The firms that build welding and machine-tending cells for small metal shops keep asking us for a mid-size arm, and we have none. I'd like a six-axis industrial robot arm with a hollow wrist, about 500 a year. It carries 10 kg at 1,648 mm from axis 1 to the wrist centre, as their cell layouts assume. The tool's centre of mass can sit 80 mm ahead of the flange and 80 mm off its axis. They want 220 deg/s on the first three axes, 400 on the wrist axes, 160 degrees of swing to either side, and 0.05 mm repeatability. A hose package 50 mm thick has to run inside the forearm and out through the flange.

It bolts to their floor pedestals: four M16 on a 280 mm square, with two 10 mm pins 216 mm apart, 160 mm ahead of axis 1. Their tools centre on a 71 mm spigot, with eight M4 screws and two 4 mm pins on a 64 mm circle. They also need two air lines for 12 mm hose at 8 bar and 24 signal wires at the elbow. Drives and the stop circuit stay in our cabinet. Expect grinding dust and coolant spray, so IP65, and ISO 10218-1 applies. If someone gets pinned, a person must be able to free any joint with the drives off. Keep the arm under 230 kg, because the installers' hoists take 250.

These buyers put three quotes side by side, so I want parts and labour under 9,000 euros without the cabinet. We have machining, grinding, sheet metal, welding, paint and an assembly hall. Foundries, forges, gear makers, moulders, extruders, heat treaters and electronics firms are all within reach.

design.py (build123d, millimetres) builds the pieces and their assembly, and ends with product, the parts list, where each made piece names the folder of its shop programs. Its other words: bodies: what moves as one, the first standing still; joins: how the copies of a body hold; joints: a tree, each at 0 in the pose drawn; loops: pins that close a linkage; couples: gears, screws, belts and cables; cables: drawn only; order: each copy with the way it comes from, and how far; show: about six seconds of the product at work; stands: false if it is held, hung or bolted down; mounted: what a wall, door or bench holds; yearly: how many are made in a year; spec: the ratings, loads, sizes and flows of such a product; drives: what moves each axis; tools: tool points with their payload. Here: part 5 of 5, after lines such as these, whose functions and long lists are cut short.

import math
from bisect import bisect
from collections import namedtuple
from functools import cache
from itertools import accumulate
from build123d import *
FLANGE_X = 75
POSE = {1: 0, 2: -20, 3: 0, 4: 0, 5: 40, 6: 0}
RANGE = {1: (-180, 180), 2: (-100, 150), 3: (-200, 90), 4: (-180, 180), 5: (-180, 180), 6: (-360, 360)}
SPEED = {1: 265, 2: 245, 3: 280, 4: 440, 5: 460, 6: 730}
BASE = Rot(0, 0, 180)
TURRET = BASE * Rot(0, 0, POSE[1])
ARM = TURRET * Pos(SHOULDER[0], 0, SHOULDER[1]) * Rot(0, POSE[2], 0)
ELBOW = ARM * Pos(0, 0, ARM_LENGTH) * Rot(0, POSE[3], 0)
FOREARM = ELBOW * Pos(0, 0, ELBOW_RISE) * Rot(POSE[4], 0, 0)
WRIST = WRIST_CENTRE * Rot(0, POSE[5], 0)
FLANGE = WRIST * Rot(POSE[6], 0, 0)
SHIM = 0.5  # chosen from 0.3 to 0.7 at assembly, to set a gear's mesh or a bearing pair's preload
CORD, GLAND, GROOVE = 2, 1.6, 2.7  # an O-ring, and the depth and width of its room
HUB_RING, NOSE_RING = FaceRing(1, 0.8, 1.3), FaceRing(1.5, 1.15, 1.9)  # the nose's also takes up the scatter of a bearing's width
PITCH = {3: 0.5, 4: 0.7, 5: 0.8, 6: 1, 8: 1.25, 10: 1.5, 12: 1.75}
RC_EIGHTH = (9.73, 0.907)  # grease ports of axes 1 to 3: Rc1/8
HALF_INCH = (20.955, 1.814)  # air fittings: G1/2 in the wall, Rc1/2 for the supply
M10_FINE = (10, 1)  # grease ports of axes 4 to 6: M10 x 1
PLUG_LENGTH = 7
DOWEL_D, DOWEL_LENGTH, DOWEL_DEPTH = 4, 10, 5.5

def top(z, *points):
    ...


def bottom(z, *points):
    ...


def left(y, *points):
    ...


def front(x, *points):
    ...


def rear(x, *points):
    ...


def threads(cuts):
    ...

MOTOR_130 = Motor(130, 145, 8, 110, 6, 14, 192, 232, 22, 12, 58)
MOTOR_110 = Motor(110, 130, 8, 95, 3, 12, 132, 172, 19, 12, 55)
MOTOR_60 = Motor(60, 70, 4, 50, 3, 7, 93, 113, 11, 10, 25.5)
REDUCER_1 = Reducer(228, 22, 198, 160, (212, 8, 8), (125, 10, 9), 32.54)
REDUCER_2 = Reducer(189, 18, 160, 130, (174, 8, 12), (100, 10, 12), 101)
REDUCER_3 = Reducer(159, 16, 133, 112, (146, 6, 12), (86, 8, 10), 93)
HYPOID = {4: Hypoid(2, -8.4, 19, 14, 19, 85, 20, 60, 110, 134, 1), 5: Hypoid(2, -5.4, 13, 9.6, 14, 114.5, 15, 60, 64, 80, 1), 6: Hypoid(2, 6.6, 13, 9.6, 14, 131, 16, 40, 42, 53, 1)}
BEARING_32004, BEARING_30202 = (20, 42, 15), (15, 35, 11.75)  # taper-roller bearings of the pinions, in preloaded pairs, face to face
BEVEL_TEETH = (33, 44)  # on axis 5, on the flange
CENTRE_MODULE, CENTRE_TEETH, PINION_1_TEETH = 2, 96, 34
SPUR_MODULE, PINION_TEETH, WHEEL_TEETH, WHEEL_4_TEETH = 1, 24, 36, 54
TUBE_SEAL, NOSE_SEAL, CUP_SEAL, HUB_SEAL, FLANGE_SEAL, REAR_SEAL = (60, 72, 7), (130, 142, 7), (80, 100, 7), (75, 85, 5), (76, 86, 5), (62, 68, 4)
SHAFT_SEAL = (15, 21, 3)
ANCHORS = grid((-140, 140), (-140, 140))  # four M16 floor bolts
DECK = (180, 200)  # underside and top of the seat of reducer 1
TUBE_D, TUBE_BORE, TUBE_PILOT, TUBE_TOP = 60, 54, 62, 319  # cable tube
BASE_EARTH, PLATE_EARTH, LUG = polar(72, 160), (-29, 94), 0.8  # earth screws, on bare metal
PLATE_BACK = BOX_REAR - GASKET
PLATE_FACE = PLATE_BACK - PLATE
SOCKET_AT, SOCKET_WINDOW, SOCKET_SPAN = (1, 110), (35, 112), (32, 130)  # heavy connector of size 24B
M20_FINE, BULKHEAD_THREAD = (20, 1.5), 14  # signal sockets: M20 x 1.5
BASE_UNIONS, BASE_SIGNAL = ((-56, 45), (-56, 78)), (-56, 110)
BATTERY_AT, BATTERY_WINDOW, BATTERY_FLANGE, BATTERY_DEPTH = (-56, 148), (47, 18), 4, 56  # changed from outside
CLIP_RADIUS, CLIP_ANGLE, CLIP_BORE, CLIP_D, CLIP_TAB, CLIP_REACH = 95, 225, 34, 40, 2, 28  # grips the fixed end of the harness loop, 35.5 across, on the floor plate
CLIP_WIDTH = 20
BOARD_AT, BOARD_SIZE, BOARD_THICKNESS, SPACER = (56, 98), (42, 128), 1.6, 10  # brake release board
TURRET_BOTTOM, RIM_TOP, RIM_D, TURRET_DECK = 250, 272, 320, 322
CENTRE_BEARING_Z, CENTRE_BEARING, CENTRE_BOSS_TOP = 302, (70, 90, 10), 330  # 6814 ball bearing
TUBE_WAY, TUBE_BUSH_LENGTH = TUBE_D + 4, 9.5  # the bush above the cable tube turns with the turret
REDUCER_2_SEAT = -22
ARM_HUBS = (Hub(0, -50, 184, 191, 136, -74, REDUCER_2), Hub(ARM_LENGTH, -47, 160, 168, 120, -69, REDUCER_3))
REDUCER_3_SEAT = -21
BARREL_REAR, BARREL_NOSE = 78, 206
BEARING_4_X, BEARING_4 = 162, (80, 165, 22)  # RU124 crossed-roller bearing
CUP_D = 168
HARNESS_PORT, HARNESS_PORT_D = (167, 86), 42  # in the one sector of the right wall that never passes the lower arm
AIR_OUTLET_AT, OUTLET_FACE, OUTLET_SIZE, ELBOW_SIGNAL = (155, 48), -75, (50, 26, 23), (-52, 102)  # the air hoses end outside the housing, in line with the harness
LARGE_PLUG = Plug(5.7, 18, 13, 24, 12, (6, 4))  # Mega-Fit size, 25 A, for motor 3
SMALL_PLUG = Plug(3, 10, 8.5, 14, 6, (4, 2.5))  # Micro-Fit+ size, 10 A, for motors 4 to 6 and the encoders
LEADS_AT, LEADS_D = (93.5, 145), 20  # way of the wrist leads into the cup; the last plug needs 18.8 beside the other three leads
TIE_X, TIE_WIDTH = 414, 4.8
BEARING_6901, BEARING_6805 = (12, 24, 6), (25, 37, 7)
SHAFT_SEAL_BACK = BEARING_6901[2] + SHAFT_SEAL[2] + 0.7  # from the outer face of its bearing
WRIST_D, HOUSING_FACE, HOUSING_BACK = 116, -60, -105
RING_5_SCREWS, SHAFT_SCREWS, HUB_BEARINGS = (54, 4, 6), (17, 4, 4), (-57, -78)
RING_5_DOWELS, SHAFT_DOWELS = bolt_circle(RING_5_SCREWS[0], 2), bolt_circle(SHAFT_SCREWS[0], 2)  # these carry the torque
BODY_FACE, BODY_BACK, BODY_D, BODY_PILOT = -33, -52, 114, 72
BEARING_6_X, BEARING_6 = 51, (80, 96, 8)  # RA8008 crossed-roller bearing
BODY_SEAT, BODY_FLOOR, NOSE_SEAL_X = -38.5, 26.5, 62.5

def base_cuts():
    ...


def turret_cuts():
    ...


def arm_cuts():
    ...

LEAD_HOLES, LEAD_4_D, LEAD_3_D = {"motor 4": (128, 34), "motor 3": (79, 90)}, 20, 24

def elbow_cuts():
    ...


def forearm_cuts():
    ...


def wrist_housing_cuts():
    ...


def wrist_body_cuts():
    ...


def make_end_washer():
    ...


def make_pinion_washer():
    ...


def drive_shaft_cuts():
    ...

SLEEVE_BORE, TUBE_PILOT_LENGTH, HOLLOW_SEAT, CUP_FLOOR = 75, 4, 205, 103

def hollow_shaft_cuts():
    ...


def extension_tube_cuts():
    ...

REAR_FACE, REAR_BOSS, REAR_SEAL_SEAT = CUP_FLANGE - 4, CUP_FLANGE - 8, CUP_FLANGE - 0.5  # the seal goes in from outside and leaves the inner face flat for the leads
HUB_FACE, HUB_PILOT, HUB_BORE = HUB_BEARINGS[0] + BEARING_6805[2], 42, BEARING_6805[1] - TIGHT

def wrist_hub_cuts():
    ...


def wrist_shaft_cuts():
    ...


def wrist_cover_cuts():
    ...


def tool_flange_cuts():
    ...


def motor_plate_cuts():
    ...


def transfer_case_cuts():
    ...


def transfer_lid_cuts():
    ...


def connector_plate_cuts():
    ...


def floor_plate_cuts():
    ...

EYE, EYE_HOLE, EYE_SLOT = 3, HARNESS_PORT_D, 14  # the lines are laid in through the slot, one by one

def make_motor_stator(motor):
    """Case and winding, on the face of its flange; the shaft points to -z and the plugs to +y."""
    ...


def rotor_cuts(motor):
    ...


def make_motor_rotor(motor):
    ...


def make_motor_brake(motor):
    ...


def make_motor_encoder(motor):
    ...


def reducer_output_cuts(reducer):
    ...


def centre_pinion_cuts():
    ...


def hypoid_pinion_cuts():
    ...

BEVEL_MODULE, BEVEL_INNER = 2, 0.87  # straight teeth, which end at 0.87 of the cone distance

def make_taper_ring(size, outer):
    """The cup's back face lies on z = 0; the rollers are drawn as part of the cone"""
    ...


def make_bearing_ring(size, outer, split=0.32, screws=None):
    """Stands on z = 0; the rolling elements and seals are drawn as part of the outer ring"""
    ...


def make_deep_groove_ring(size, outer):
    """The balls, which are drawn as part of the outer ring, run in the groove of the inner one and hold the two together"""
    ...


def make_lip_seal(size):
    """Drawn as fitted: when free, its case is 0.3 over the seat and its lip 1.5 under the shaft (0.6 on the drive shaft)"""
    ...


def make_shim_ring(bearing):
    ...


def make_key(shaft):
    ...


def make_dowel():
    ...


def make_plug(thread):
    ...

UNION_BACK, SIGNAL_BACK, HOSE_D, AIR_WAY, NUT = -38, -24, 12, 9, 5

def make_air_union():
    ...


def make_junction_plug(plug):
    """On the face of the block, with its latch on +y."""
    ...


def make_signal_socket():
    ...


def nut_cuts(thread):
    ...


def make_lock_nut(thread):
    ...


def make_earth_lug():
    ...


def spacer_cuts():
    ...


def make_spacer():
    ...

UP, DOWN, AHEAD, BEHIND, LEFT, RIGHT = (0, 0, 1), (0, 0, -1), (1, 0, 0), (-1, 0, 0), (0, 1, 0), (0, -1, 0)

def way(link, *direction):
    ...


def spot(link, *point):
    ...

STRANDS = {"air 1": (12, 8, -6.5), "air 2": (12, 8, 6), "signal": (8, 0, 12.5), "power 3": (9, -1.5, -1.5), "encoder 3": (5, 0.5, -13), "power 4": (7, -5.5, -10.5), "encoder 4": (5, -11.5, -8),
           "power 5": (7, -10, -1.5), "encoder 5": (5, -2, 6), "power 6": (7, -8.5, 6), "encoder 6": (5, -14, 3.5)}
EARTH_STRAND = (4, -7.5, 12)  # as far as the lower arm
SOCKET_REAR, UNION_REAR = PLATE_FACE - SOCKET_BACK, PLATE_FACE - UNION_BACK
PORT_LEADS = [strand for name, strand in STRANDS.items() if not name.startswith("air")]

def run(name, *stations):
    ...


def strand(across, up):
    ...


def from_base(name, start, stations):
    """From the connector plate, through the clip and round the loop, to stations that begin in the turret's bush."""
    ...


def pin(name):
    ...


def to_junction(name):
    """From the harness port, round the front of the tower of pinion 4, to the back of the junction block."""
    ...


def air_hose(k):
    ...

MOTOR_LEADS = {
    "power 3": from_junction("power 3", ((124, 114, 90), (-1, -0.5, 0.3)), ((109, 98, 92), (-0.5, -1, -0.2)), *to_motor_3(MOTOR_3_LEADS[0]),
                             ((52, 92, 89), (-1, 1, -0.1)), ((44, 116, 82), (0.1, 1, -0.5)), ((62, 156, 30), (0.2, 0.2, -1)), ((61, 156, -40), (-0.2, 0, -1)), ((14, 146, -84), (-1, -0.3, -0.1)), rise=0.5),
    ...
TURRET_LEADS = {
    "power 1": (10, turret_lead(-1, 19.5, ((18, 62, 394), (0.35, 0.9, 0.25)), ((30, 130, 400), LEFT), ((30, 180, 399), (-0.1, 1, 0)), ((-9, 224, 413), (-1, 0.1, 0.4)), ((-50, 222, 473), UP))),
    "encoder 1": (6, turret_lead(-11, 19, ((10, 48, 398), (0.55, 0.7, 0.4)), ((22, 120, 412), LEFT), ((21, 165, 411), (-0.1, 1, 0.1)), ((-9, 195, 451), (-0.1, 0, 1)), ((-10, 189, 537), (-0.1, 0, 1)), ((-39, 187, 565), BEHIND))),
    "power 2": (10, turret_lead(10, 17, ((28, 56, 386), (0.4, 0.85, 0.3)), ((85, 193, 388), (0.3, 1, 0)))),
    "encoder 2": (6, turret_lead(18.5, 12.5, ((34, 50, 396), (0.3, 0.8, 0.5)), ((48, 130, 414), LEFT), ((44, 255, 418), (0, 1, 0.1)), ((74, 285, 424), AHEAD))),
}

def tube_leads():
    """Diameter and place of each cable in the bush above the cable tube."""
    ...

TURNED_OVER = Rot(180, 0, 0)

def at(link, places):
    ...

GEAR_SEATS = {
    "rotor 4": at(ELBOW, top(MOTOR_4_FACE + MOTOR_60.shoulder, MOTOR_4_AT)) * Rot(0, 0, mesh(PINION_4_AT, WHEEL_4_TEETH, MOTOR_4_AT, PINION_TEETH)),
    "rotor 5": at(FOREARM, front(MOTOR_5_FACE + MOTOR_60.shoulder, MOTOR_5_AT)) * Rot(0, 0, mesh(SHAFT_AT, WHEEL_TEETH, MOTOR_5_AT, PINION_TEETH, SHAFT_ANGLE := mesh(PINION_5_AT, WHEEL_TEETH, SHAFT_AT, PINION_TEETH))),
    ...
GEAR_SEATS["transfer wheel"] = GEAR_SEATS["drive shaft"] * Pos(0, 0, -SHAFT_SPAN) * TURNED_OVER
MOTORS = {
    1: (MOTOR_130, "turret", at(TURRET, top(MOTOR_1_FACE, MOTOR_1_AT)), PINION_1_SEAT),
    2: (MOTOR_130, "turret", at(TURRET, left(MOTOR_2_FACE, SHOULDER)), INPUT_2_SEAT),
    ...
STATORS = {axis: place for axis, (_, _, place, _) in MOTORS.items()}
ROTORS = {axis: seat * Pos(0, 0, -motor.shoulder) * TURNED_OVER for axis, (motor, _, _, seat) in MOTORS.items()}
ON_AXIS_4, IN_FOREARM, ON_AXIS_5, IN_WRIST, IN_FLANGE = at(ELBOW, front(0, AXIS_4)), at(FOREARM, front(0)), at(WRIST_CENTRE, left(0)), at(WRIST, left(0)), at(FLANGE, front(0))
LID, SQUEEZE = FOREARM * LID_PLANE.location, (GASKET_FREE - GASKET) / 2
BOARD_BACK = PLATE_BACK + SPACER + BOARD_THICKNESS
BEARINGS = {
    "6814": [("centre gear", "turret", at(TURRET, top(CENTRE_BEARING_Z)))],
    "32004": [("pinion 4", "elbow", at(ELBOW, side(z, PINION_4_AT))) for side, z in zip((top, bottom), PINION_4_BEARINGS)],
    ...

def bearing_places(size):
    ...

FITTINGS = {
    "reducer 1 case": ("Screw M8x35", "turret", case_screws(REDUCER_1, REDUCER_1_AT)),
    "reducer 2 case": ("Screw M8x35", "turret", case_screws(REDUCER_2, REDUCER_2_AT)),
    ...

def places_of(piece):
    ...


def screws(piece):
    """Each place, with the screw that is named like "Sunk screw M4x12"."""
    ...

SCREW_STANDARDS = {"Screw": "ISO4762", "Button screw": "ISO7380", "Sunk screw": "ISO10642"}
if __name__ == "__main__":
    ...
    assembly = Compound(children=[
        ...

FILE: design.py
        STATORS[3] * make_motor_encoder(MOTOR_110),  # Encoder 110-1
        *[STATORS[axis] * piece for piece in [make_motor_stator(MOTOR_60)] for axis in (4, 5, 6)],  # Stator 60
        *[ROTORS[axis] * piece for piece in [make_motor_rotor(MOTOR_60)] for axis in (4, 5, 6)],  # Rotor 60
        *[STATORS[axis] * piece for piece in [make_motor_brake(MOTOR_60)] for axis in (4, 5, 6)],  # Brake 60
        *[STATORS[axis] * piece for piece in [make_motor_encoder(MOTOR_60)] for axis in (4, 5, 6)],  # Encoder 60
        bearing_places("6814")[0] * make_deep_groove_ring(CENTRE_BEARING, False),  # Bearing 6814 inner-1
        bearing_places("6814")[0] * make_deep_groove_ring(CENTRE_BEARING, True),  # Bearing 6814 outer-1
        *[place * piece for piece in [make_taper_ring(BEARING_32004, False)] for place in bearing_places("32004")],  # Bearing 32004 inner
        *[place * piece for piece in [make_taper_ring(BEARING_32004, True)] for place in bearing_places("32004")],  # Bearing 32004 outer
        *[place * piece for piece in [make_taper_ring(BEARING_30202, False)] for place in bearing_places("30202")],  # Bearing 30202 inner
        *[place * piece for piece in [make_taper_ring(BEARING_30202, True)] for place in bearing_places("30202")],  # Bearing 30202 outer
        *[place * piece for piece in [make_bearing_ring(BEARING_6901, False)] for place in bearing_places("6901")],  # Bearing 6901 inner
        *[place * piece for piece in [make_bearing_ring(BEARING_6901, True)] for place in bearing_places("6901")],  # Bearing 6901 outer
        *[place * piece for piece in [make_bearing_ring(BEARING_6805, False)] for place in bearing_places("6805")],  # Bearing 6805 inner
        *[place * piece for piece in [make_bearing_ring(BEARING_6805, True)] for place in bearing_places("6805")],  # Bearing 6805 outer
        *[place * piece for piece in [make_lip_seal(TUBE_SEAL)] for place in (at(TURRET, bottom(CENTRE_BEARING_Z + CENTRE_BEARING[2] + 1 + TUBE_SEAL[2])), at(ON_AXIS_4, bottom(REAR_SEAL_SEAT)))],  # Tube seal
        *[at(place, bottom(SHAFT_SEAL_BACK)) * piece for piece in [make_lip_seal(SHAFT_SEAL)] for place in bearing_places("6901")],  # Shaft seal
        at(ON_AXIS_4, bottom(BARREL_NOSE)) * make_lip_seal(NOSE_SEAL),  # Nose seal-1
        at(ON_AXIS_4, top(CUP_FLOOR)) * make_lip_seal(CUP_SEAL),  # Cup seal-1
        at(ON_AXIS_5, bottom(HOUSING_FACE)) * make_lip_seal(HUB_SEAL),  # Hub seal-1
        at(WRIST, front(BODY_FLOOR - REAR_SEAL[2])) * make_lip_seal(REAR_SEAL),  # Rear flange seal-1
        at(WRIST, rear(NOSE_SEAL_X + FLANGE_SEAL[2])) * make_lip_seal(FLANGE_SEAL),  # Front flange seal-1
        *[place * piece for piece in [make_end_washer()] for place in places_of("End washer")],  # End washer
        *[place * piece for piece in [make_pinion_washer()] for place in places_of("Pinion washer")],  # Pinion washer
        *[place * piece for piece in [make_key(MOTOR_60.shaft)] for place in places_of("Key 4x4x12")],  # Key 4x4x12
        *[place * piece for piece in [make_key(MOTOR_130.shaft)] for place in places_of("Key 6x6x32")],  # Key 6x6x32
        *[place * piece for piece in [make_dowel()] for place in places_of("Dowel")],  # Dowel
        *[place * piece for piece in [make_spacer()] for place in places_of("Spacer")],  # Spacer
        *[place * piece for piece in [make_air_union()] for place in places_of("Air union")],  # Air union
        *[place * piece for piece in [make_junction_plug(SMALL_PLUG)] for place in places_of("Junction plug")],  # Junction plug
        *[place * piece for piece in [make_junction_plug(LARGE_PLUG)] for place in places_of("Junction power plug")],  # Junction power plug
        *[place * piece for piece in [make_lock_nut(HALF_INCH)] for place in places_of("Union nut")],  # Union nut
        *[place * piece for piece in [make_lock_nut(M20_FINE)] for place in places_of("Socket nut")],  # Socket nut
        *[place * piece for piece in [make_earth_lug()] for place in places_of("Earth lug")],  # Earth lug
        *[place * piece for piece in [make_shim_ring(BEARING_32004)] for place in places_of("Shim 36x42")],  # Shim 36x42
        *[place * piece for piece in [make_shim_ring(BEARING_30202)] for place in places_of("Shim 30x35")],  # Shim 30x35
        *[place * piece for piece in [make_signal_socket()] for place in places_of("Signal socket")],  # Signal socket
        *[place * piece for piece in [make_plug(RC_EIGHTH)] for place in places_of("Taper grease plug")],  # Taper grease plug
        *[place * piece for piece in [make_plug(M10_FINE)] for place in places_of("Grease plug")],  # Grease plug
        *[place * screw for place, screw in screws("Button screw M5x16")],  # Button screw M5x16
        *[place * screw for place, screw in screws("Button screw M5x20")],  # Button screw M5x20
        *[place * screw for place, screw in screws("Screw M3x6")],  # Screw M3x6
        *[place * screw for place, screw in screws("Screw M3x12")],  # Screw M3x12
        *[place * screw for place, screw in screws("Screw M4x10")],  # Screw M4x10
        *[place * screw for place, screw in screws("Screw M4x12")],  # Screw M4x12
        *[place * screw for place, screw in screws("Screw M4x16")],  # Screw M4x16
        *[place * screw for place, screw in screws("Screw M4x20")],  # Screw M4x20
        *[place * screw for place, screw in screws("Screw M4x25")],  # Screw M4x25
        *[place * screw for place, screw in screws("Screw M5x6")],  # Screw M5x6
        *[place * screw for place, screw in screws("Screw M5x10")],  # Screw M5x10
        *[place * screw for place, screw in screws("Screw M5x16")],  # Screw M5x16
        *[place * screw for place, screw in screws("Screw M5x20")],  # Screw M5x20
        *[place * screw for place, screw in screws("Screw M5x25")],  # Screw M5x25
        *[place * screw for place, screw in screws("Screw M5x45")],  # Screw M5x45
        *[place * screw for place, screw in screws("Screw M6x25")],  # Screw M6x25
        *[place * screw for place, screw in screws("Screw M6x30")],  # Screw M6x30
        *[place * screw for place, screw in screws("Screw M6x40")],  # Screw M6x40
        *[place * screw for place, screw in screws("Screw M6x70")],  # Screw M6x70
        *[place * screw for place, screw in screws("Screw M8x25")],  # Screw M8x25
        *[place * screw for place, screw in screws("Screw M8x30")],  # Screw M8x30
        *[place * screw for place, screw in screws("Screw M8x35")],  # Screw M8x35
        *[place * screw for place, screw in screws("Screw M10x35")],  # Screw M10x35
        *[place * screw for place, screw in screws("Sunk screw M3x8")],  # Sunk screw M3x8
        *[place * screw for place, screw in screws("Sunk screw M3x10")],  # Sunk screw M3x10
        *[place * screw for place, screw in screws("Sunk screw M4x12")],  # Sunk screw M4x12
        *[place * screw for place, screw in screws("Sunk screw M4x16")],  # Sunk screw M4x16
        *[place * screw for place, screw in screws("Sunk screw M5x12")],  # Sunk screw M5x12
        *[place * screw for place, screw in screws("Sunk screw M5x16")],  # Sunk screw M5x16
        *[place * screw for place, screw in screws("Sunk screw M6x30")],  # Sunk screw M6x30
    ])


# ================================================================ product
def copies(fitting):
    piece, before = FITTINGS[fitting][0], list(FITTINGS)[:list(FITTINGS).index(fitting)]
    first = 1 + sum(len(FITTINGS[name][2]) for name in before if FITTINGS[name][0] == piece)
    return [f"{piece}-{first + k}" for k in range(len(FITTINGS[fitting][2]))]


def one(*pieces):
    return [piece if "-" in piece else f"{piece}-1" for piece in pieces]


def motor_part(part, axis):
    return f"{part} {MOTORS[axis][0].frame}-{axis - {130: 0, 110: 2, 60: 3}[MOTORS[axis][0].frame]}"


def motor_parts(axis):
    return [motor_part(part, axis) for part in ("Stator", "Rotor", "Brake", "Encoder")]


def rings(size, *numbers):
    return [f"Bearing {size} {ring_name}-{k}" for k in numbers for ring_name in ("inner", "outer")]


def body(name, *pieces):
    return [*one(*pieces), *(copy for fitting, (_, owner, _) in FITTINGS.items() if owner == name for copy in copies(fitting)),
            *(rings(size, k + 1)[side] for size, rows in BEARINGS.items() for k, row in enumerate(rows) for side in (0, 1) if row[side] == name),
            *(copy for axis, motor in MOTORS.items() for copy in motor_parts(axis) if name == (f"rotor {axis}" if copy.startswith("Rotor") else motor[1]))]


WHITE, BLACK, STEEL = "white paint", "black paint", "steel"
IRON, DUCTILE, CAST_ALUMINIUM, ALUMINIUM, GEAR_STEEL, MILD_STEEL = "cast iron", "ductile iron", "aluminium A356", "aluminium 6061-T6", "case-hardening steel 16MnCr5", "mild steel S235"
SHIM_STEEL = "stainless spring steel 301"


def made(name, material, finish, cuts=()):
    return {name: {"folder": name.lower().replace(" ", "_"), "material": material, "finish": finish, **({"threads": threads(cuts)} if threads(cuts) else {})}}


def bought(name, sold_as, grams, finish=STEEL, material=STEEL, cuts=(), male=None):
    listed = threads(cuts) + ([{"male": True, "d": male[0], "pitch": male[1], "from": [0, 0, 0], "to": [0, 0, -male[2]]}] if male else [])
    return {name: {"bought": sold_as, "grams": grams, "finish": finish, "material": material, **({"threads": listed} if listed else {})}}


def servo(motor, sold_as, brake, grams):
    return {key: value for part, mass, finish in zip(("Stator", "Rotor", "Brake", "Encoder"), grams, (BLACK, STEEL, STEEL, BLACK))
            for key, value in bought(f"{part} {motor.frame}", f"AC servo motor {sold_as}, sealed {motor.shaft} mm shaft, with 24 V brake of {brake} N m and absolute encoder", mass, finish, cuts=rotor_cuts(motor) if part == "Rotor" else ()).items()}


def bearing(name, sold_as, grams, outer=0.6):
    return {**bought(f"{name} inner", sold_as, round((1 - outer) * grams)), **bought(f"{name} outer", sold_as, round(outer * grams))}


def seal(name, size, grams):
    return bought(name, "radial lip seal {} x {} x {} NBR".format(*size), grams, "black rubber", "rubber NBR")


def bush(name, diameter, cables, grams):
    return bought(name, f"slit sealing insert {diameter} mm for {cables} cables", grams, "black rubber", "rubber EPDM")


REDUCER_NAMES = {1: "hollow cycloidal reducer 490 N m, ratio 32.54", 2: "cycloidal reducer 784 N m, ratio 101", 3: "cycloidal reducer 412 N m, ratio 93"}
BLACK_SCREWS = ("Screw M8x25", "Screw M4x10", "Button screw M5x16")
JUNCTION_NAME = f"keyed crimp connector block with eight latching six-way plugs, 600 V: one of {LARGE_PLUG.pitch} mm pitch for 25 A, seven of {SMALL_PLUG.pitch} mm pitch for 10 A"


def hypoid(axis, grams):
    pair = HYPOID[axis]
    return {**bought(f"Hypoid pinion {axis}", f"case-hardened hypoid pinion of axis {axis}, {pair.starts} starts, lead {abs(pair.lead)}, lapped with its ring", grams[0], cuts=hypoid_pinion_cuts()),
            **bought(f"Hypoid ring {axis}", f"case-hardened hypoid ring gear {pair.outer}, {pair.teeth} teeth, lapped with its pinion", grams[1])}


def o_ring(name, bore, cord):
    return {f"{name} O ring": {"bought": f"ORING {bore}x{cord}"}}


PIECES = {
    **made("Base", IRON, BLACK, base_cuts()),
    **made("Turret", DUCTILE, WHITE, turret_cuts()),
    **made("Lower arm", DUCTILE, WHITE, arm_cuts()),
    **made("Elbow housing", CAST_ALUMINIUM, WHITE, elbow_cuts()),
    **made("Elbow cover", CAST_ALUMINIUM, WHITE),
    **made("Forearm", CAST_ALUMINIUM, WHITE, forearm_cuts()),
    **made("Forearm cover", CAST_ALUMINIUM, WHITE),
    **made("Wrist housing", CAST_ALUMINIUM, WHITE, wrist_housing_cuts()),
    **made("Wrist body", CAST_ALUMINIUM, WHITE, wrist_body_cuts()),
    **made("Cable tube", "steel C45", STEEL),
    **made("Centre wheel", GEAR_STEEL, STEEL),
    **made("Axis 1 pinion", GEAR_STEEL, STEEL),
    **made("Spur pinion", GEAR_STEEL, STEEL),
    **made("Wrist wheel", GEAR_STEEL, STEEL),
    **made("Axis 4 wheel", GEAR_STEEL, STEEL),
    **made("Transfer wheel", GEAR_STEEL, STEEL),
    **made("End washer", "steel C45", STEEL),
    **made("Pinion washer", "steel C45", STEEL),
    **made("Drive shaft", "alloy steel 42CrMo4", STEEL, drive_shaft_cuts()),
    **made("Hollow shaft", "steel C45", WHITE, hollow_shaft_cuts()),
    **made("Extension tube", ALUMINIUM, WHITE, extension_tube_cuts()),
    **made("Guide tube", ALUMINIUM, "aluminium"),
    **made("Tube collar", ALUMINIUM, "aluminium"),
    **made("Gear cup", ALUMINIUM, WHITE),
    **made("Rear cover", ALUMINIUM, WHITE),
    **made("Wrist hub", "steel C45", WHITE, wrist_hub_cuts()),
    **made("Wrist shaft", "steel C45", STEEL, wrist_shaft_cuts()),
    **made("Wrist cover", ALUMINIUM, WHITE, wrist_cover_cuts()),
    **made("Tool flange", "alloy steel 42CrMo4", "blackened steel", tool_flange_cuts()),
    **made("Stop post", "steel C45", "blackened steel"),
    **made("Brake cover", ALUMINIUM, BLACK),
    **made("Motor plate", ALUMINIUM, WHITE, motor_plate_cuts()),
    **made("Transfer case", ALUMINIUM, "aluminium", transfer_case_cuts()),
    **made("Transfer lid", ALUMINIUM, "aluminium", transfer_lid_cuts()),
    **made("Wrist nose", ALUMINIUM, WHITE),
    **made("Connector plate", ALUMINIUM, BLACK, connector_plate_cuts()),
    **made("Plate gasket", "rubber NBR", "black rubber"),
    **made("Forearm gasket", "rubber NBR", "black rubber"),
    **made("Brake gasket", "rubber NBR", "black rubber"),
    **made("Elbow gasket", "rubber NBR", "black rubber"),
    **made("Saddle pad", "rubber EPDM", "black rubber"),
    **made("Ring 4 shim", SHIM_STEEL, STEEL),
    **made("Ring 5 shim", SHIM_STEEL, STEEL),
    **made("Gear shim", SHIM_STEEL, STEEL),
    **made("Floor plate", MILD_STEEL, BLACK, floor_plate_cuts()),
    **made("Pinion retainer", MILD_STEEL, "blackened steel"),
    **made("Wrist retainer", MILD_STEEL, "blackened steel"),
    **made("Clamp ring", MILD_STEEL, "blackened steel"),
    **made("Cable eye", MILD_STEEL, WHITE),
    **made("Cable saddle", MILD_STEEL, WHITE),
    **made("Brake board", "FR4", "green plastic"),
    **servo(MOTOR_130, "130 mm 3 kW 9.55 N m", 16, (8600, 2700, 1200, 400)),
    **servo(MOTOR_110, "110 mm 1.5 kW 4.77 N m", 8, (4000, 1300, 700, 400)),
    **servo(MOTOR_60, "60 mm 400 W 1.27 N m", 1.3, (1000, 330, 270, 100)),
    **bought("Reducer 1 case", REDUCER_NAMES[1], 5600),
    **bought("Reducer 1 output", REDUCER_NAMES[1], 8300, cuts=reducer_output_cuts(REDUCER_1)),
    **bought("Reducer 1 centre pinion", REDUCER_NAMES[1], 700, cuts=centre_pinion_cuts()),
    **bought("Reducer 2 case", REDUCER_NAMES[2], 2700),
    **bought("Reducer 2 output", REDUCER_NAMES[2], 6200, cuts=reducer_output_cuts(REDUCER_2)),
    **bought("Reducer 2 input gear", REDUCER_NAMES[2], 370),
    **bought("Reducer 3 case", REDUCER_NAMES[3], 2000),
    **bought("Reducer 3 output", REDUCER_NAMES[3], 4100, cuts=reducer_output_cuts(REDUCER_3)),
    **bought("Reducer 3 input gear", REDUCER_NAMES[3], 220),
    **hypoid(4, (220, 940)), **hypoid(5, (185, 160)), **hypoid(6, (205, 130)),
    **bought("Bevel gear", f"case-hardened bevel gear, module {BEVEL_MODULE}, {BEVEL_TEETH[0]} teeth, lapped with its mate", 190),
    **bought("Bevel ring", f"case-hardened bevel gear, module {BEVEL_MODULE}, {BEVEL_TEETH[1]} teeth, lapped with its mate", 310),
    **bearing("Axis 4 bearing", "crossed-roller bearing RU124, 80 x 165 x 22", 2600),
    **bearing("Axis 5 bearing", "crossed-roller bearing RA7008, 70 x 86 x 8", 100),
    **bearing("Axis 6 bearing", "crossed-roller bearing RA8008, 80 x 96 x 8", 110),
    **bearing("Bearing 6814", "ball bearing 6814, 70 x 90 x 10", 140),
    **bearing("Bearing 32004", "taper-roller bearing 32004, 20 x 42 x 15", 97, 0.3),
    **bearing("Bearing 30202", "taper-roller bearing 30202, 15 x 35 x 11.75", 53, 0.3),
    **{f"Bearing {size} {ring_name}": {"bought": f"BEARING {size}"} for size in ("6901", "6805") for ring_name in ("inner", "outer")},
    **seal("Tube seal", TUBE_SEAL, 14), **seal("Nose seal", NOSE_SEAL, 30), **seal("Cup seal", CUP_SEAL, 32),
    **seal("Hub seal", HUB_SEAL, 10), **seal("Rear flange seal", REAR_SEAL, 4), **seal("Front flange seal", FLANGE_SEAL, 10), **seal("Shaft seal", SHAFT_SEAL, 1.3),
    **bought("Eye grommet", f"slit rubber grommet {HARNESS_PORT_D} for a wall of {EYE}", 5, "black rubber", "rubber EPDM"),
    **bush("Tube bush", TUBE_WAY, len(tube_leads()), 36), **bush("Port bush", HARNESS_PORT_D, len(PORT_LEADS), 13),
    **bush("Motor 3 bush", LEAD_3_D, 2, 6), **bush("Motor 4 bush", LEAD_4_D, 2, 2), **bush("Wrist lead bush", LEADS_D, 4, 5),
    **o_ring("Tube", TUBE_PILOT - 2 * CORD, CORD), **o_ring("Cup", CUP_D - 2 * CORD, CORD), **o_ring("Hub", BODY_PILOT, HUB_RING.cord), **o_ring("Nose", BEARING_6[1], NOSE_RING.cord),
    **o_ring("Reducer 1", REDUCER_1.body - 2 * CORD, CORD), **o_ring("Reducer 2", REDUCER_2.body - 2 * CORD, CORD), **o_ring("Reducer 3", REDUCER_3.body - 2 * CORD, CORD),
    **bought("Harness clip", f"rubber-lined pipe clip DIN 3016, {CLIP_BORE} x {CLIP_WIDTH}", 30, "zinc steel"),
    **bought("Cable tie", f"cable tie {TIE_WIDTH} x 300", 2, "black plastic", "PA6"),
    **bought("Junction block", JUNCTION_NAME, 70, "black plastic", "PBT-GF30 V0"), **bought("Junction plug", JUNCTION_NAME, 2, "black plastic", "PBT-GF30 V0"),
    **bought("Junction power plug", JUNCTION_NAME, 9, "black plastic", "PBT-GF30 V0"),
    **bought("Shim 36x42", f"steel shim ring for bearing cups 36 x 42 x {SHIM}", 1.4), **bought("Shim 30x35", f"steel shim ring for bearing cups 30 x 35 x {SHIM}", 1),
    **bought("Earth lug", "crimp ring terminal M5, 2.5 mm2, with teeth", 2, "tin", "copper"),
    **bought("Robot cable socket", "heavy-duty bulkhead connector 24B with its gasket and earth contacts, six keyed modules: three of 3 x 40 A 400 V, 12 x 10 A 250 V, 17 x 10 A, 25 x 4 A", 430, BLACK, "aluminium"),
    **bought("Battery pack", "panel battery drawer with its gasket, three 3.6 V AA lithium cells, blocking diodes and a 0.5 A fuse", 85, "black plastic", "ABS"),
    **bought("Brake label", "self-adhesive aluminium label 44 x 20 x 0.8, printed: Arm drops! Prop or hoist it before freeing axis 2 or 3", 2, WHITE, "aluminium"),
    **bought("Air union", "bulkhead union with sealing washer, Rc1/2 to 12 mm hose, 10 bar", 60, BLACK, "brass", male=(*HALF_INCH, BULKHEAD_THREAD)),
    **bought("Air outlet", "two-way angle manifold, push-in ports for 12 mm hose, 10 bar", 65, BLACK, "aluminium"),
    **bought("Union nut", "lock nut G1/2", 10, "brass", "brass", nut_cuts(HALF_INCH)),
    **bought("Socket nut", "lock nut M20 x 1.5", 11, "brass", "brass", nut_cuts(M20_FINE)),
    **bought("Signal socket", "keyed panel socket with sealing washer, 24 pins 30 V 0.5 A", 40, BLACK, "brass", male=(*M20_FINE, BULKHEAD_THREAD)),
    **bought("Spacer", f"hexagon spacer M3 x {SPACER}, male and female", 2, "brass", "brass", spacer_cuts(), (3, PITCH[3], 5)),
    **bought("Taper grease plug", "socket plug R1/8", 3, male=(*RC_EIGHTH, PLUG_LENGTH)),
    **bought("Grease plug", "socket plug DIN 906 M10 x 1", 3, male=(*M10_FINE, PLUG_LENGTH)),
    **bought("Key 4x4x12", "parallel key DIN 6885 A 4 x 4 x 12", 1.4),
    **bought("Key 6x6x32", "parallel key DIN 6885 A 6 x 6 x 32", 9),
    "Dowel": {"bought": f"ISO2338 {DOWEL_D}x{DOWEL_LENGTH}"},
    **{piece: {"bought": f"{SCREW_STANDARDS[piece.rsplit(' ', 1)[0]]} {piece.split()[-1]}", "finish": "blackened steel" if piece in BLACK_SCREWS else "zinc steel"} for piece, _, _ in FITTINGS.values() if "crew" in piece},
}

BODIES = {
    "base": body("base", "Base", "Floor plate", "Cable tube", "Stop post", "Connector plate", "Plate gasket", "Robot cable socket", "Battery pack", "Brake board", "Brake cover", "Brake gasket", "Brake label", "Reducer 1 output",
                 "Tube O ring", "Harness clip"),
    "turret": body("turret", "Turret", "Reducer 1 case", "Reducer 2 case", "Cable saddle", "Saddle pad", "Tube seal-1", "Tube bush", "Reducer 1 O ring", "Reducer 2 O ring"),
    "arm": body("arm", "Lower arm", "Reducer 2 output", "Reducer 3 output", "Cable eye-1", "Cable eye-2", "Eye grommet-1", "Eye grommet-2"),
    "elbow": body("elbow", "Elbow housing", "Reducer 3 case", "Elbow cover", "Motor plate", "Pinion retainer", "Axis 4 bearing outer", "Gear cup", "Rear cover", "Tube seal-2", "Nose seal", "Cup seal",
                  "Elbow gasket", "Cup O ring", "Port bush", "Motor 3 bush", "Motor 4 bush", "Wrist lead bush", "Reducer 3 O ring", "Air outlet", "Junction block"),
    "forearm": body("forearm", "Forearm", "Hollow shaft", "Extension tube", "Guide tube", "Hypoid ring 4", "Axis 4 bearing inner", "Forearm cover", "Forearm gasket", "Transfer case", "Transfer lid", "Wrist housing",
                    "Wrist retainer", "Axis 5 bearing outer", "Clamp ring", "Wrist cover", "Hub seal", "Ring 4 shim", "Tube collar", "Cable tie", "Shaft seal-1", "Shaft seal-2"),
    "wrist": body("wrist", "Wrist body", "Wrist hub", "Hypoid ring 5", "Ring 5 shim", "Axis 5 bearing inner", "Wrist nose", "Axis 6 bearing outer", "Rear flange seal", "Front flange seal", "Hub O ring", "Nose O ring"),
    "flange": body("flange", "Tool flange", "Bevel ring", "Axis 6 bearing inner"),
    "centre gear": body("centre gear", "Centre wheel", "Reducer 1 centre pinion"),
    "rotor 1": body("rotor 1", "Axis 1 pinion"),
    "rotor 2": body("rotor 2", "Reducer 2 input gear"),
    "rotor 3": body("rotor 3", "Reducer 3 input gear"),
    "rotor 4": body("rotor 4", "Spur pinion-1"),
    "rotor 5": body("rotor 5", "Spur pinion-2"),
    "rotor 6": body("rotor 6", "Spur pinion-3"),
    "drive shaft": body("drive shaft", "Drive shaft", "Transfer wheel", "Spur pinion-4"),
    "pinion 4": body("pinion 4", "Hypoid pinion 4", "Axis 4 wheel"),
    "pinion 5": body("pinion 5", "Hypoid pinion 5", "Wrist wheel-1"),
    "pinion 6": body("pinion 6", "Hypoid pinion 6", "Wrist wheel-2"),
    "bevel shaft": body("bevel shaft", "Wrist shaft", "Bevel gear", "Gear shim-1", "Gear shim-2"),
    "ring 6": body("ring 6", "Hypoid ring 6"),
}

def hinge(name, carrier, moves, place, axis=None):
    return {"name": name, "type": "hinge", "on": carrier, "moves": moves, "at": spot(place, 0, 0, 0), "axis": way(place, 0, 0, 1), **({"range": [end - POSE[axis] for end in RANGE[axis]]} if axis else {})}


JOINTS = [
    hinge("axis 1", "base", "turret", at(BASE, top(TURRET_BOTTOM)), 1),
    hinge("axis 2", "turret", "arm", at(ARM, left(REDUCER_2_SEAT)), 2),
    hinge("axis 3", "arm", "elbow", at(ELBOW, left(REDUCER_3_SEAT)), 3),
    hinge("axis 4", "elbow", "forearm", at(FOREARM, front(BEARING_4_X)), 4),
    hinge("axis 5", "forearm", "wrist", IN_WRIST, 5),
    hinge("axis 6", "wrist", "flange", IN_FLANGE, 6),
    hinge("centre gear", "turret", "centre gear", at(TURRET, top(CENTRE_BEARING_Z))),
    hinge("bevel shaft", "wrist", "bevel shaft", IN_WRIST * Pos(0, 0, HUB_FACE)),
    hinge("ring 6", "forearm", "ring 6", IN_WRIST * Pos(0, 0, HUB_BEARINGS[1])),
    *(hinge(f"rotor {axis}", carrier, f"rotor {axis}", place) for axis, (_, carrier, place, _) in MOTORS.items()),
    *(hinge(name, carrier, name, GEAR_SEATS[name] * (TURNED_OVER if name == "drive shaft" else Location())) for name, carrier in (("pinion 4", "elbow"), ("pinion 5", "forearm"), ("pinion 6", "forearm"), ("drive shaft", "forearm"))),
]


def couple(follows, drive, ratio, follower, driver, unit=False):
    return {"follows": follows, "drive": drive, "ratio": ratio, "between": one(follower, driver), **({"unit": True} if unit else {})}


WRIST_STAGE = -WHEEL_TEETH / PINION_TEETH
HYPOID_STAGE = {axis: -pair.sense * pair.teeth / pair.starts for axis, pair in HYPOID.items()}
COUPLES = [
    couple("centre gear", "axis 1", REDUCER_1.ratio, "Reducer 1 centre pinion", "Reducer 1 output", True),
    couple("rotor 1", "centre gear", -CENTRE_TEETH / PINION_1_TEETH, "Axis 1 pinion", "Centre wheel"),
    couple("rotor 2", "axis 2", REDUCER_2.ratio, "Reducer 2 input gear", "Reducer 2 output", True),
    couple("rotor 3", "axis 3", -REDUCER_3.ratio, "Reducer 3 input gear", "Reducer 3 output", True),
    couple("pinion 4", "axis 4", HYPOID_STAGE[4], "Hypoid pinion 4", "Hypoid ring 4"),
    couple("rotor 4", "pinion 4", -WHEEL_4_TEETH / PINION_TEETH, "Spur pinion-1", "Axis 4 wheel"),
    couple("pinion 5", "axis 5", HYPOID_STAGE[5], "Hypoid pinion 5", "Hypoid ring 5"),
    couple("drive shaft", "pinion 5", WRIST_STAGE, "Spur pinion-4", "Wrist wheel-1"),
    couple("rotor 5", "drive shaft", WRIST_STAGE, "Spur pinion-2", "Transfer wheel"),
    couple("bevel shaft", "axis 6", BEVEL_TEETH[1] / BEVEL_TEETH[0], "Bevel gear", "Bevel ring"),
    couple("pinion 6", "ring 6", HYPOID_STAGE[6], "Hypoid pinion 6", "Hypoid ring 6"),
    couple("rotor 6", "pinion 6", WRIST_STAGE, "Spur pinion-3", "Wrist wheel-2"),
]
# The wrist is a differential. Ring 6 is screwed and dowelled to the bevel shaft, which the wrist carries round: against its pinion in the forearm it turns by the sum of axis 5 and the shaft's own turn.
LOOPS = [{"between": ["ring 6", "bevel shaft"], "at": spot(IN_WRIST, *SHAFT_DOWELS[0], HUB_BEARINGS[1]), "axis": way(IN_WRIST, 0, 0, 1)}]
# Rated and peak N m at the joint: the motor through its gearing, or what the reducer or ring gear bears if that is less; the drives limit their current to it.
# The wrist's allowed moments are 22, 22 and 9.8 N m; speeding up the allowed inertias in 0.15 s brings them to 66, 60 and 25.
TORQUES = {1: (490, 1225), 2: (770, 1960), 3: (355, 1029), 4: (60, 180), 5: (50, 110), 6: (22, 45)}
DRIVES = [{"joint": f"axis {axis}", "by": motor_parts(axis)[:2], "rated": rated, "peak": peak, "speed": SPEED[axis], "brake": True, **({"with": "axis 5"} if axis == 6 else {})} for axis, (rated, peak) in TORQUES.items()]

PRESSED = [
    ("Bevel ring", "Tool flange"), ("Tube seal-1", "Turret"), ("Tube seal-2", "Rear cover"), ("Nose seal", "Elbow housing"), ("Cup seal", "Gear cup"), ("Hub seal", "Wrist housing"),
    ("Rear flange seal", "Wrist body"), ("Front flange seal", "Wrist nose"),
    ("Shaft seal-1", "Forearm"), ("Shaft seal-2", "Transfer case"), ("Tube bush", "Turret"), *((f"{name} bush", "Elbow housing") for name in ("Port", "Motor 3", "Motor 4", "Wrist lead")),
    ("Bearing 6814 inner", "Centre wheel"), *((f"Bearing 32004 inner-{k}", "Hypoid pinion 4") for k in (1, 2)), *((f"Bearing 30202 inner-{k}", f"Hypoid pinion {axis}") for k, axis in enumerate((5, 5, 6, 6), 1)),
    ("Bearing 6901 outer-1", "Forearm"), *((f"Bearing 6805 outer-{k}", "Wrist hub") for k in (1, 2)),
    *((dowel, holder) for fitting, holder in (("motor plate dowels", "Elbow housing"), ("hollow shaft dowel", "Extension tube"), ("extension tube dowel", "Forearm"), ("transfer case dowels", "Forearm"),
                                              ("transfer lid dowels", "Transfer lid"), ("wrist housing dowels", "Forearm"), ("ring gear 5 dowels", "Wrist hub"), ("ring gear 6 dowels", "Wrist shaft"),
                                              ("bevel gear dowels", "Wrist shaft")) for dowel in copies(fitting)),
]
JOINS = [*([*(name if "-" in name else f"{name}-1" for name in pair), "press"] for pair in PRESSED), ["Guide tube-1", "Forearm-1", "glue"], ["Tube collar-1", "Guide tube-1", "glue"],
         ["Cable tie-1", "Guide tube-1", "tie"], ["Saddle pad-1", "Cable saddle-1", "glue"], ["Brake label-1", "Connector plate-1", "glue"]]


def put(pieces, link=None, direction=None, travel=0):
    pieces = [pieces] if isinstance(pieces, str) else pieces
    return {"put": [piece if piece[0] == "@" or "-" in piece else f"{piece}-1" for piece in pieces], **({"from": way(link, *direction), "travel": travel} if link else {})}


def threaded_in(pieces, link, *moves):
    return {**put(pieces), "path": [[length * c for c in way(link, *direction)] for direction, length in moves]}


def fit(fitting, travel=60, direction=UP):
    """Small parts go in along their own axis, those that point the same way in one step."""
    steps = {}
    for copy, place in zip(copies(fitting), FITTINGS[fitting][2]):
        steps.setdefault(tuple(round(c, 6) for c in way(place, *direction)), []).append(copy)
    return [{"put": names, "from": list(heading), "travel": travel} for heading, names in steps.items()]


def group(name, *steps):
    return {"group": name, "steps": sequence(*steps)}


def sequence(*steps):
    return [step for item in steps for step in (item if isinstance(item, list) else [item])]


def key_in(shaft):
    return fit(f"{shaft} key", 90, AHEAD)


def key_in_from(shaft, *moves):
    """Where there is little room beside the shaft, the key is brought along it."""
    return {**put(copies(f"{shaft} key")), "path": [[3 * c for c in way(GEAR_SEATS[shaft], *AHEAD)], *threaded_in([], FOREARM, *moves)["path"]]}


def gear_on(shaft, piece, seat=None, travel=80):
    return sequence(put(piece, seat or GEAR_SEATS[shaft], UP, travel), fit(f"{shaft} washer", travel) if f"{shaft} washer" in FITTINGS else [], fit(f"{shaft} end", travel))


def motor_unit(axis, piece):
    return group(f"motor {axis}", put(motor_parts(axis)), key_in(f"rotor {axis}"), gear_on(f"rotor {axis}", piece, MOTORS[axis][3]))


def pinion_unit(axis, size, first):
    """The cones are pressed on at the bench; the cups slide in their bore, so a pinion comes out by hand for another shim. It is screwed into mesh."""
    seat = GEAR_SEATS[f"pinion {axis}"]
    return [group(f"pinion {axis}", put(f"Hypoid pinion {axis}"), put(rings(size, first), seat, UP, 40), put(rings(size, first + 1), seat, DOWN, 80), key_in(f"pinion {axis}")),
            {**threaded_in(f"@pinion {axis}", seat, (UP, 24), (UP, 160)), "lead": HYPOID[axis].lead, "at": spot(seat, 0, 0, 0)}]


def opened(piece):
    return {**put(piece), "in_place": "opened"}


def reducer_unit(axis):
    return group(f"reducer {axis}", put([f"Reducer {axis} case", f"Reducer {axis} output"]), opened(f"Reducer {axis} O ring"))


def from_behind(pieces, travel):
    """Into the forearm through the cover's opening, then forward."""
    return threaded_in(pieces, FOREARM, (BEHIND, travel), (RIGHT, 120))


ORDER = sequence(
    put("Base"), put("Stop post", BASE, UP, 60), fit("stop post", 80),
    group("turret",
          put("Turret"), put("Tube seal-1", TURRET, DOWN, 90),
          # the centre pinion comes loose with its reducer; the bearing is pressed on while the wheel lies on an anvil
          group("centre gear", put("Centre wheel"), put("Reducer 1 centre pinion", TURRET, DOWN, 20), fit("centre wheel"), put(rings("6814", 1), TURRET, UP, 20)),
          group("reducer 1", put(["Reducer 1 case", "Reducer 1 output"]), opened("Reducer 1 O ring"), put("@centre gear", TURRET, UP, 50)),
          put("@reducer 1", TURRET, DOWN, 90), fit("reducer 1 case"), fit("turret plugs", 20)),
    put("@turret", BASE, UP, 80), fit("reducer 1 output", 240),
    group("cable tube", put("Cable tube"), opened("Tube O ring")), put("@cable tube", BASE, DOWN, 350), fit("cable tube", 220),
    # the harness goes up the cable tube, line by line; its lower end hangs out of the connector box and its upper end lies beside the turret
    threaded_in("Tube bush", TURRET, (UP, 38), (LEFT, 200)), fit("base earth lug", 200), fit("base earth", 200),
    group("floor plate", put("Floor plate"), put("Harness clip", BASE, UP, 20), fit("harness clip", 70)), put("@floor plate", BASE, DOWN, 80), fit("floor plate"),
    group("saddle", put("Cable saddle"), put("Saddle pad", TURRET, DOWN, 60)), put("@saddle", TURRET, RIGHT, 120), fit("cable saddle", 20),
    motor_unit(1, "Axis 1 pinion"), put("@motor 1", TURRET, UP, 120), fit("motor 1", 250),
    reducer_unit(2), put("@reducer 2", TURRET, RIGHT, 120), fit("reducer 2 case", 90),
    put("Lower arm", TURRET, RIGHT, 140), fit("reducer 2 output", 200), fit("arm earth lug", 200), fit("arm earth", 200),
    motor_unit(2, "Reducer 2 input gear"), put("@motor 2", TURRET, LEFT, 220), fit("motor 2", 250),
    group("forearm",
          put("Forearm"), fit("extension tube dowel", 20), fit("transfer case dowels", 110), fit("wrist housing dowels", 20),
          put("Extension tube", FOREARM, BEHIND, 30), fit("extension tube", 210), fit("hollow shaft dowel", 20), put("Hollow shaft", FOREARM, BEHIND, 30), fit("hollow shaft", 130),
          # the wrist leads are laid through the open bore with their plugs; the guide tube follows, with the gap of its collar over them
          group("guide tube", put("Guide tube"), put("Tube collar", FOREARM, BEHIND, 90)), put("@guide tube", FOREARM, BEHIND, 440), {**put("Cable tie"), "in_place": "tied"},
          motor_unit(6, "Spur pinion-3"), threaded_in("@motor 6", FOREARM, (BEHIND, 32), (RIGHT, 12), (BEHIND, 16), (RIGHT, 120)), from_behind(copies("motor 6"), 125),
          group("transfer case", put("Transfer case"), put("Shaft seal-2", FOREARM, BEHIND, 40), fit("transfer plugs", 20)),
          put("@transfer case", FOREARM, RIGHT, 120), fit("transfer case", 110),
          put("Drive shaft", FOREARM, AHEAD, 200), put("Shaft seal-1", FOREARM, AHEAD, 40), put(rings("6901", 1), FOREARM, AHEAD, 40), key_in_from("drive shaft", (AHEAD, 60)), gear_on("drive shaft", "Spur pinion-4"),
          from_behind(rings("6901", 2), 30), key_in_from("transfer wheel", (BEHIND, 20), (RIGHT, 120)),
          from_behind("Transfer wheel", 20), from_behind(copies("transfer wheel washer"), 10), from_behind(copies("transfer wheel end"), 20),
          group("transfer lid", put("Transfer lid"), fit("transfer lid dowels", 20), motor_unit(5, "Spur pinion-2"), put("@motor 5", FOREARM, BEHIND, 50), fit("motor 5", 130)),
          from_behind("@transfer lid", 17.5), threaded_in(copies("transfer lid"), FOREARM, (BEHIND, 22), (RIGHT, 120)),
          group("wrist", put("Wrist housing"), put("Hub seal", FOREARM, LEFT, 50), put(["Axis 5 bearing inner", "Axis 5 bearing outer"], FOREARM, RIGHT, 80), put("Clamp ring", FOREARM, RIGHT, 80), fit("clamp ring", 80),
                group("wrist hub", put("Wrist hub"), put(rings("6805", 1), WRIST, LEFT, 20), put(rings("6805", 2), WRIST, RIGHT, 20), fit("ring gear 5 dowels", 20)),
                put("@wrist hub", FOREARM, LEFT, 60), put("Ring 5 shim", FOREARM, RIGHT, 80), put("Hypoid ring 5", FOREARM, RIGHT, 80), fit("ring gear 5", 80),
                group("wrist shaft", put("Wrist shaft"), fit("ring gear 6 dowels", 20), fit("bevel gear dowels", 20), put("Gear shim-1", WRIST, RIGHT, 20), put("Hypoid ring 6", WRIST, RIGHT, 20), fit("ring gear 6", 30)),
                put("@wrist shaft", FOREARM, RIGHT, 90),
                fit("wrist pinions mesh", 120), pinion_unit(5, "30202", 1), pinion_unit(6, "30202", 3),
                fit("wrist pinions preload", 40), put("Wrist retainer", FOREARM, BEHIND, 40), fit("wrist retainer", 50), gear_on("pinion 5", "Wrist wheel-1"), gear_on("pinion 6", "Wrist wheel-2"),
                put("Wrist cover", FOREARM, RIGHT, 50), fit("wrist cover", 50), fit("wrist plugs", 40)),
          put("@wrist", FOREARM, AHEAD, 40), fit("wrist housing", 240), put("Gear shim-2", WRIST, LEFT, 40), put("Bevel gear", WRIST, LEFT, 40), fit("bevel gear", 40),
          group("wrist body", put("Wrist body"), put("Rear flange seal", WRIST, AHEAD, 50),
                group("flange", put("Tool flange"), put(["Axis 6 bearing inner", "Axis 6 bearing outer"], WRIST, BEHIND, 50), key_in("bevel ring"), put("Bevel ring", WRIST, BEHIND, 50)),
                put("@flange", WRIST, AHEAD, 50), put("Nose O ring", WRIST, AHEAD, 30), group("nose", put("Wrist nose"), put("Front flange seal", WRIST, BEHIND, 20)), put("@nose", WRIST, AHEAD, 30), fit("wrist nose", 30)),
          put("Hub O ring", FOREARM, LEFT, 40), put("@wrist body", FOREARM, LEFT, 140), fit("wrist body", 120),
          put("Forearm gasket", LID, UP, 60), put("Forearm cover", LID, UP, 60), fit("forearm cover", 70)),
    group("elbow",
          put("Elbow housing"), put("Air outlet", ELBOW, RIGHT, 40), fit("air outlet"), fit("elbow signal socket"),
          fit("axis 3 plugs", 50), fit("axis 4 plugs", 20), fit("motor plate dowels"),
          put("Nose seal", ELBOW, AHEAD, 20), put(["Axis 4 bearing inner", "Axis 4 bearing outer"], ELBOW, BEHIND, 130), fit("bearing 4", 140),
          put("@forearm", ELBOW, AHEAD, 160), put("Ring 4 shim", ELBOW, BEHIND, 120), put("Hypoid ring 4", ELBOW, BEHIND, 120), fit("ring gear 4", 160),
          fit("pinion 4 mesh", 140), pinion_unit(4, "32004", 1), fit("pinion 4 preload", 100),
          put("Pinion retainer", ELBOW, DOWN, 100), fit("pinion retainer", 100), gear_on("pinion 4", "Axis 4 wheel"),
          group("motor plate", put("Motor plate"), motor_unit(4, "Spur pinion-1"), put("@motor 4", ELBOW, DOWN, 50), fit("motor 4", 130)),
          threaded_in("@motor plate", ELBOW, (DOWN, 30), (AHEAD, 130)), fit("motor plate", 140),
          # the wrist leads are wound into the cup and led out through its side
          group("gear cup", put("Gear cup"), put("Cup seal", ELBOW, BEHIND, 50), opened("Cup O ring")), put("@gear cup", ELBOW, BEHIND, 60), put("Wrist lead bush", ELBOW, LEFT, 60),
          group("rear cover", put("Rear cover"), put("Tube seal-2", ELBOW, BEHIND, 20)), put("@rear cover", ELBOW, BEHIND, 30), fit("rear cover", 30),
          reducer_unit(3), put("@reducer 3", ELBOW, RIGHT, 120), fit("reducer 3 case", 90),
          motor_unit(3, "Reducer 3 input gear"), put("@motor 3", ELBOW, LEFT, 200), fit("motor 3", 200),
          # the leads of motors 3 and 4 go in from outside, junction plug first
          put("Motor 3 bush", ELBOW, BEHIND, 30), put("Motor 4 bush", ELBOW, LEFT, 40)),
    put("@elbow", ELBOW, LEFT, 200), fit("reducer 3 output", 200),
    # the harness is drawn up the lower arm and into the elbow, and is plugged to the motor leads before the cover goes on
    put("Port bush", ELBOW, RIGHT, 20), put(["Junction block", *copies("junction plugs"), *copies("junction power plug")], ELBOW, LEFT, 60), fit("junction block"),
    put("Elbow gasket", ELBOW, LEFT, 40), put("Elbow cover", ELBOW, LEFT, 40), fit("elbow cover", 100),
    *(item for k in (1, 2) for item in (group(f"cable eye {k}", put(f"Cable eye-{k}"), put(f"Eye grommet-{k}", ARM, LEFT, 12)), put(f"@cable eye {k}", ARM, RIGHT, 40))), fit("cable eyes", 40),
    group("connector plate", put("Connector plate"), put("Robot cable socket", BASE, BEHIND, 40), fit("socket"), fit("base unions"), fit("base signal socket"), fit("union nuts"), fit("socket nut"),
          fit("plate earth lug"), fit("plate earth"),
          fit("spacers"), put("Brake board", BASE, AHEAD, 50), fit("board"), put("Brake gasket", BASE, BEHIND, 60), put("Brake cover", BASE, BEHIND, 60), fit("brake cover"), put("Brake label", BASE, BEHIND, 20)),
    put("Plate gasket", BASE, BEHIND, 20), put("@connector plate", BASE, BEHIND, 50), fit("connector plate"), put("Battery pack", BASE, BEHIND, 80), fit("battery"),
)

# ================================================================ harness
# Rails, all from the cabinet through the robot cable socket; drives, contactors and the two-channel stop circuit, which cuts torque and brakes, are in the cabinet.
#   motor power   3 x 0 to 230 V from one servo drive each: motors 1 and 2 13 A (peak 39 A), 4 x 2.5 mm2, and motor 3 7.5 A (23 A), 4 x 1.5 mm2, each on a module of three 40 A contacts;
#                 motors 4 to 6 2.8 A (8.4 A), 4 x 0.75 mm2, on one module of twelve 10 A contacts; the leads of motors 3 to 6 plug into the junction block in the elbow,
#                 each with three phases, earth and its brake pair: motor 3 on 25 A contacts, the others on 10 A contacts, which also take each encoder's supply, serial pair, battery and shield
#   brakes        24 V, 0.9, 0.9, 0.7 and 3 x 0.3 A from the drives' brake outputs, on the module of 17 contacts and a pair in each power cable; the brake board feeds the same pairs
#                 by hand through diodes, from a charged 24 V battery in the cabinet, fused at 4 A, and clamps each coil at 40 V, so that the brakes close fast
#   encoders      5 V, 0.15 A each and a serial pair to each drive, on the module of 25 contacts and the encoder cables; 3.6 V from the battery pack keeps their turn counts
#   user lines    two 12 mm air hoses at 8 bar and 24 wires at 30 V 0.5 A, from the base to the elbow
#   earth         from the socket's earth contact: a core in each power cable to the motor's case and the link that it is screwed to, and a wire each to the connector plate, the base and the lower arm
def cable(diameter, stations):
    return {"d": diameter, "finish": "black rubber", "through": [[name, list(point), list(direction)] for name, point, direction in stations]}


CABLES = [
    *(cable(diameter, from_base(name, pin(name), stations)) for name, (diameter, stations) in TURRET_LEADS.items()),
    *(cable(STRANDS[name][0], from_base(name, pin(name), strand(*STRANDS[name][1:]) + to_junction(name))) for name in MOTOR_LEADS),
    *(cable(STRANDS[name][0], stations) for name, stations in MOTOR_LEADS.items()),
    *(cable(HOSE_D, air_hose(k)) for k in (0, 1)),
    cable(STRANDS["signal"][0], from_base("signal", (PLATE_FACE - SIGNAL_BACK, *BASE_SIGNAL), strand(*STRANDS["signal"][1:]) + run("elbow", ((159, -45, 99), (-1, 1, 0)), ((139, -37, 100), BEHIND), ((BARREL_REAR - SIGNAL_BACK, *ELBOW_SIGNAL), (-1, -0.6, 0))))),
    cable(EARTH_STRAND[0], from_base("earth", (SOCKET_REAR, SOCKET_AT[0], 160), strand(*EARTH_STRAND[1:])[:9] + run("arm", ((40, -112, 0), LEFT), ((16, ARM_HUBS[0].seat - 2.7, 0), BEHIND)))),
    cable(4, run("base", ((PLATE_FACE + BATTERY_DEPTH, *BATTERY_AT), AHEAD), ((-160, -36, 153), LEFT), ((SOCKET_REAR, SOCKET_AT[0] - 12, 156), BEHIND))),
    cable(4, run("base", ((SOCKET_REAR, -11, 60), AHEAD), ((-190, -25, 42), (-0.1, -0.9, -1)), ((-216, -42, 32), (-1, 0, 0.4)), ((PLATE_BACK + 2.7, PLATE_EARTH[0], PLATE_EARTH[1] - 16), (-0.1, 0, 1)))),
    cable(4, run("base", ((SOCKET_REAR, SOCKET_AT[0] - 5, 160), AHEAD), ((-125, BASE_EARTH[1], 165), AHEAD), ((BASE_EARTH[0] - 16, BASE_EARTH[1], DECK[0] - 2.7), AHEAD))),
    cable(7, run("base", ((SOCKET_REAR, SOCKET_AT[0] + 8, 158), AHEAD), ((-192, 16, 157), (1, 1, 0)), ((-185, 33, 156), LEFT), ((-192, 49, 154), (-1, 1, 0)), ((BOARD_BACK + 9, BOARD_AT[0], 153), BEHIND))),
]


def pose(seconds, *angles):
    return {"move": {f"axis {axis}": angle - POSE[axis] for axis, angle in zip(POSE, angles)}, "seconds": seconds}


product = {
    "name": "Six-axis hollow-wrist industrial robot, 10 kg, 1,648 mm",
    "yearly": 500,
    "pieces": PIECES,
    "bodies": BODIES,
    "joins": JOINS,
    "joints": JOINTS,
    "loops": LOOPS,
    "couples": COUPLES,
    "drives": DRIVES,
    "tools": [{"on": "Tool flange-1", "at": spot(FLANGE, FLANGE_X, 0, 0), "payload_kg": 10}],
    "cables": CABLES,
    "order": ORDER,
    "show": [pose(1.2, -50, 20, 0, 0, 70, 0), pose(0.7, -50, 42, 10, 0, 38, 90), pose(0.8, -50, 5, -10, 0, 95, 90), pose(1.5, 60, 10, 15, 90, -60, -120), pose(0.8, 60, 35, -20, 110, -75, -280), pose(1.3, *POSE.values())],
    "stands": False,
    "mounted": ["Base-1"],
    "spec": {"grams": 200000, "ip": 65, "mates": [["Base-1", f"holes {2 * ANCHORS[-1][0]}"], ["Tool flange-1", "PCD 64"]]},
}
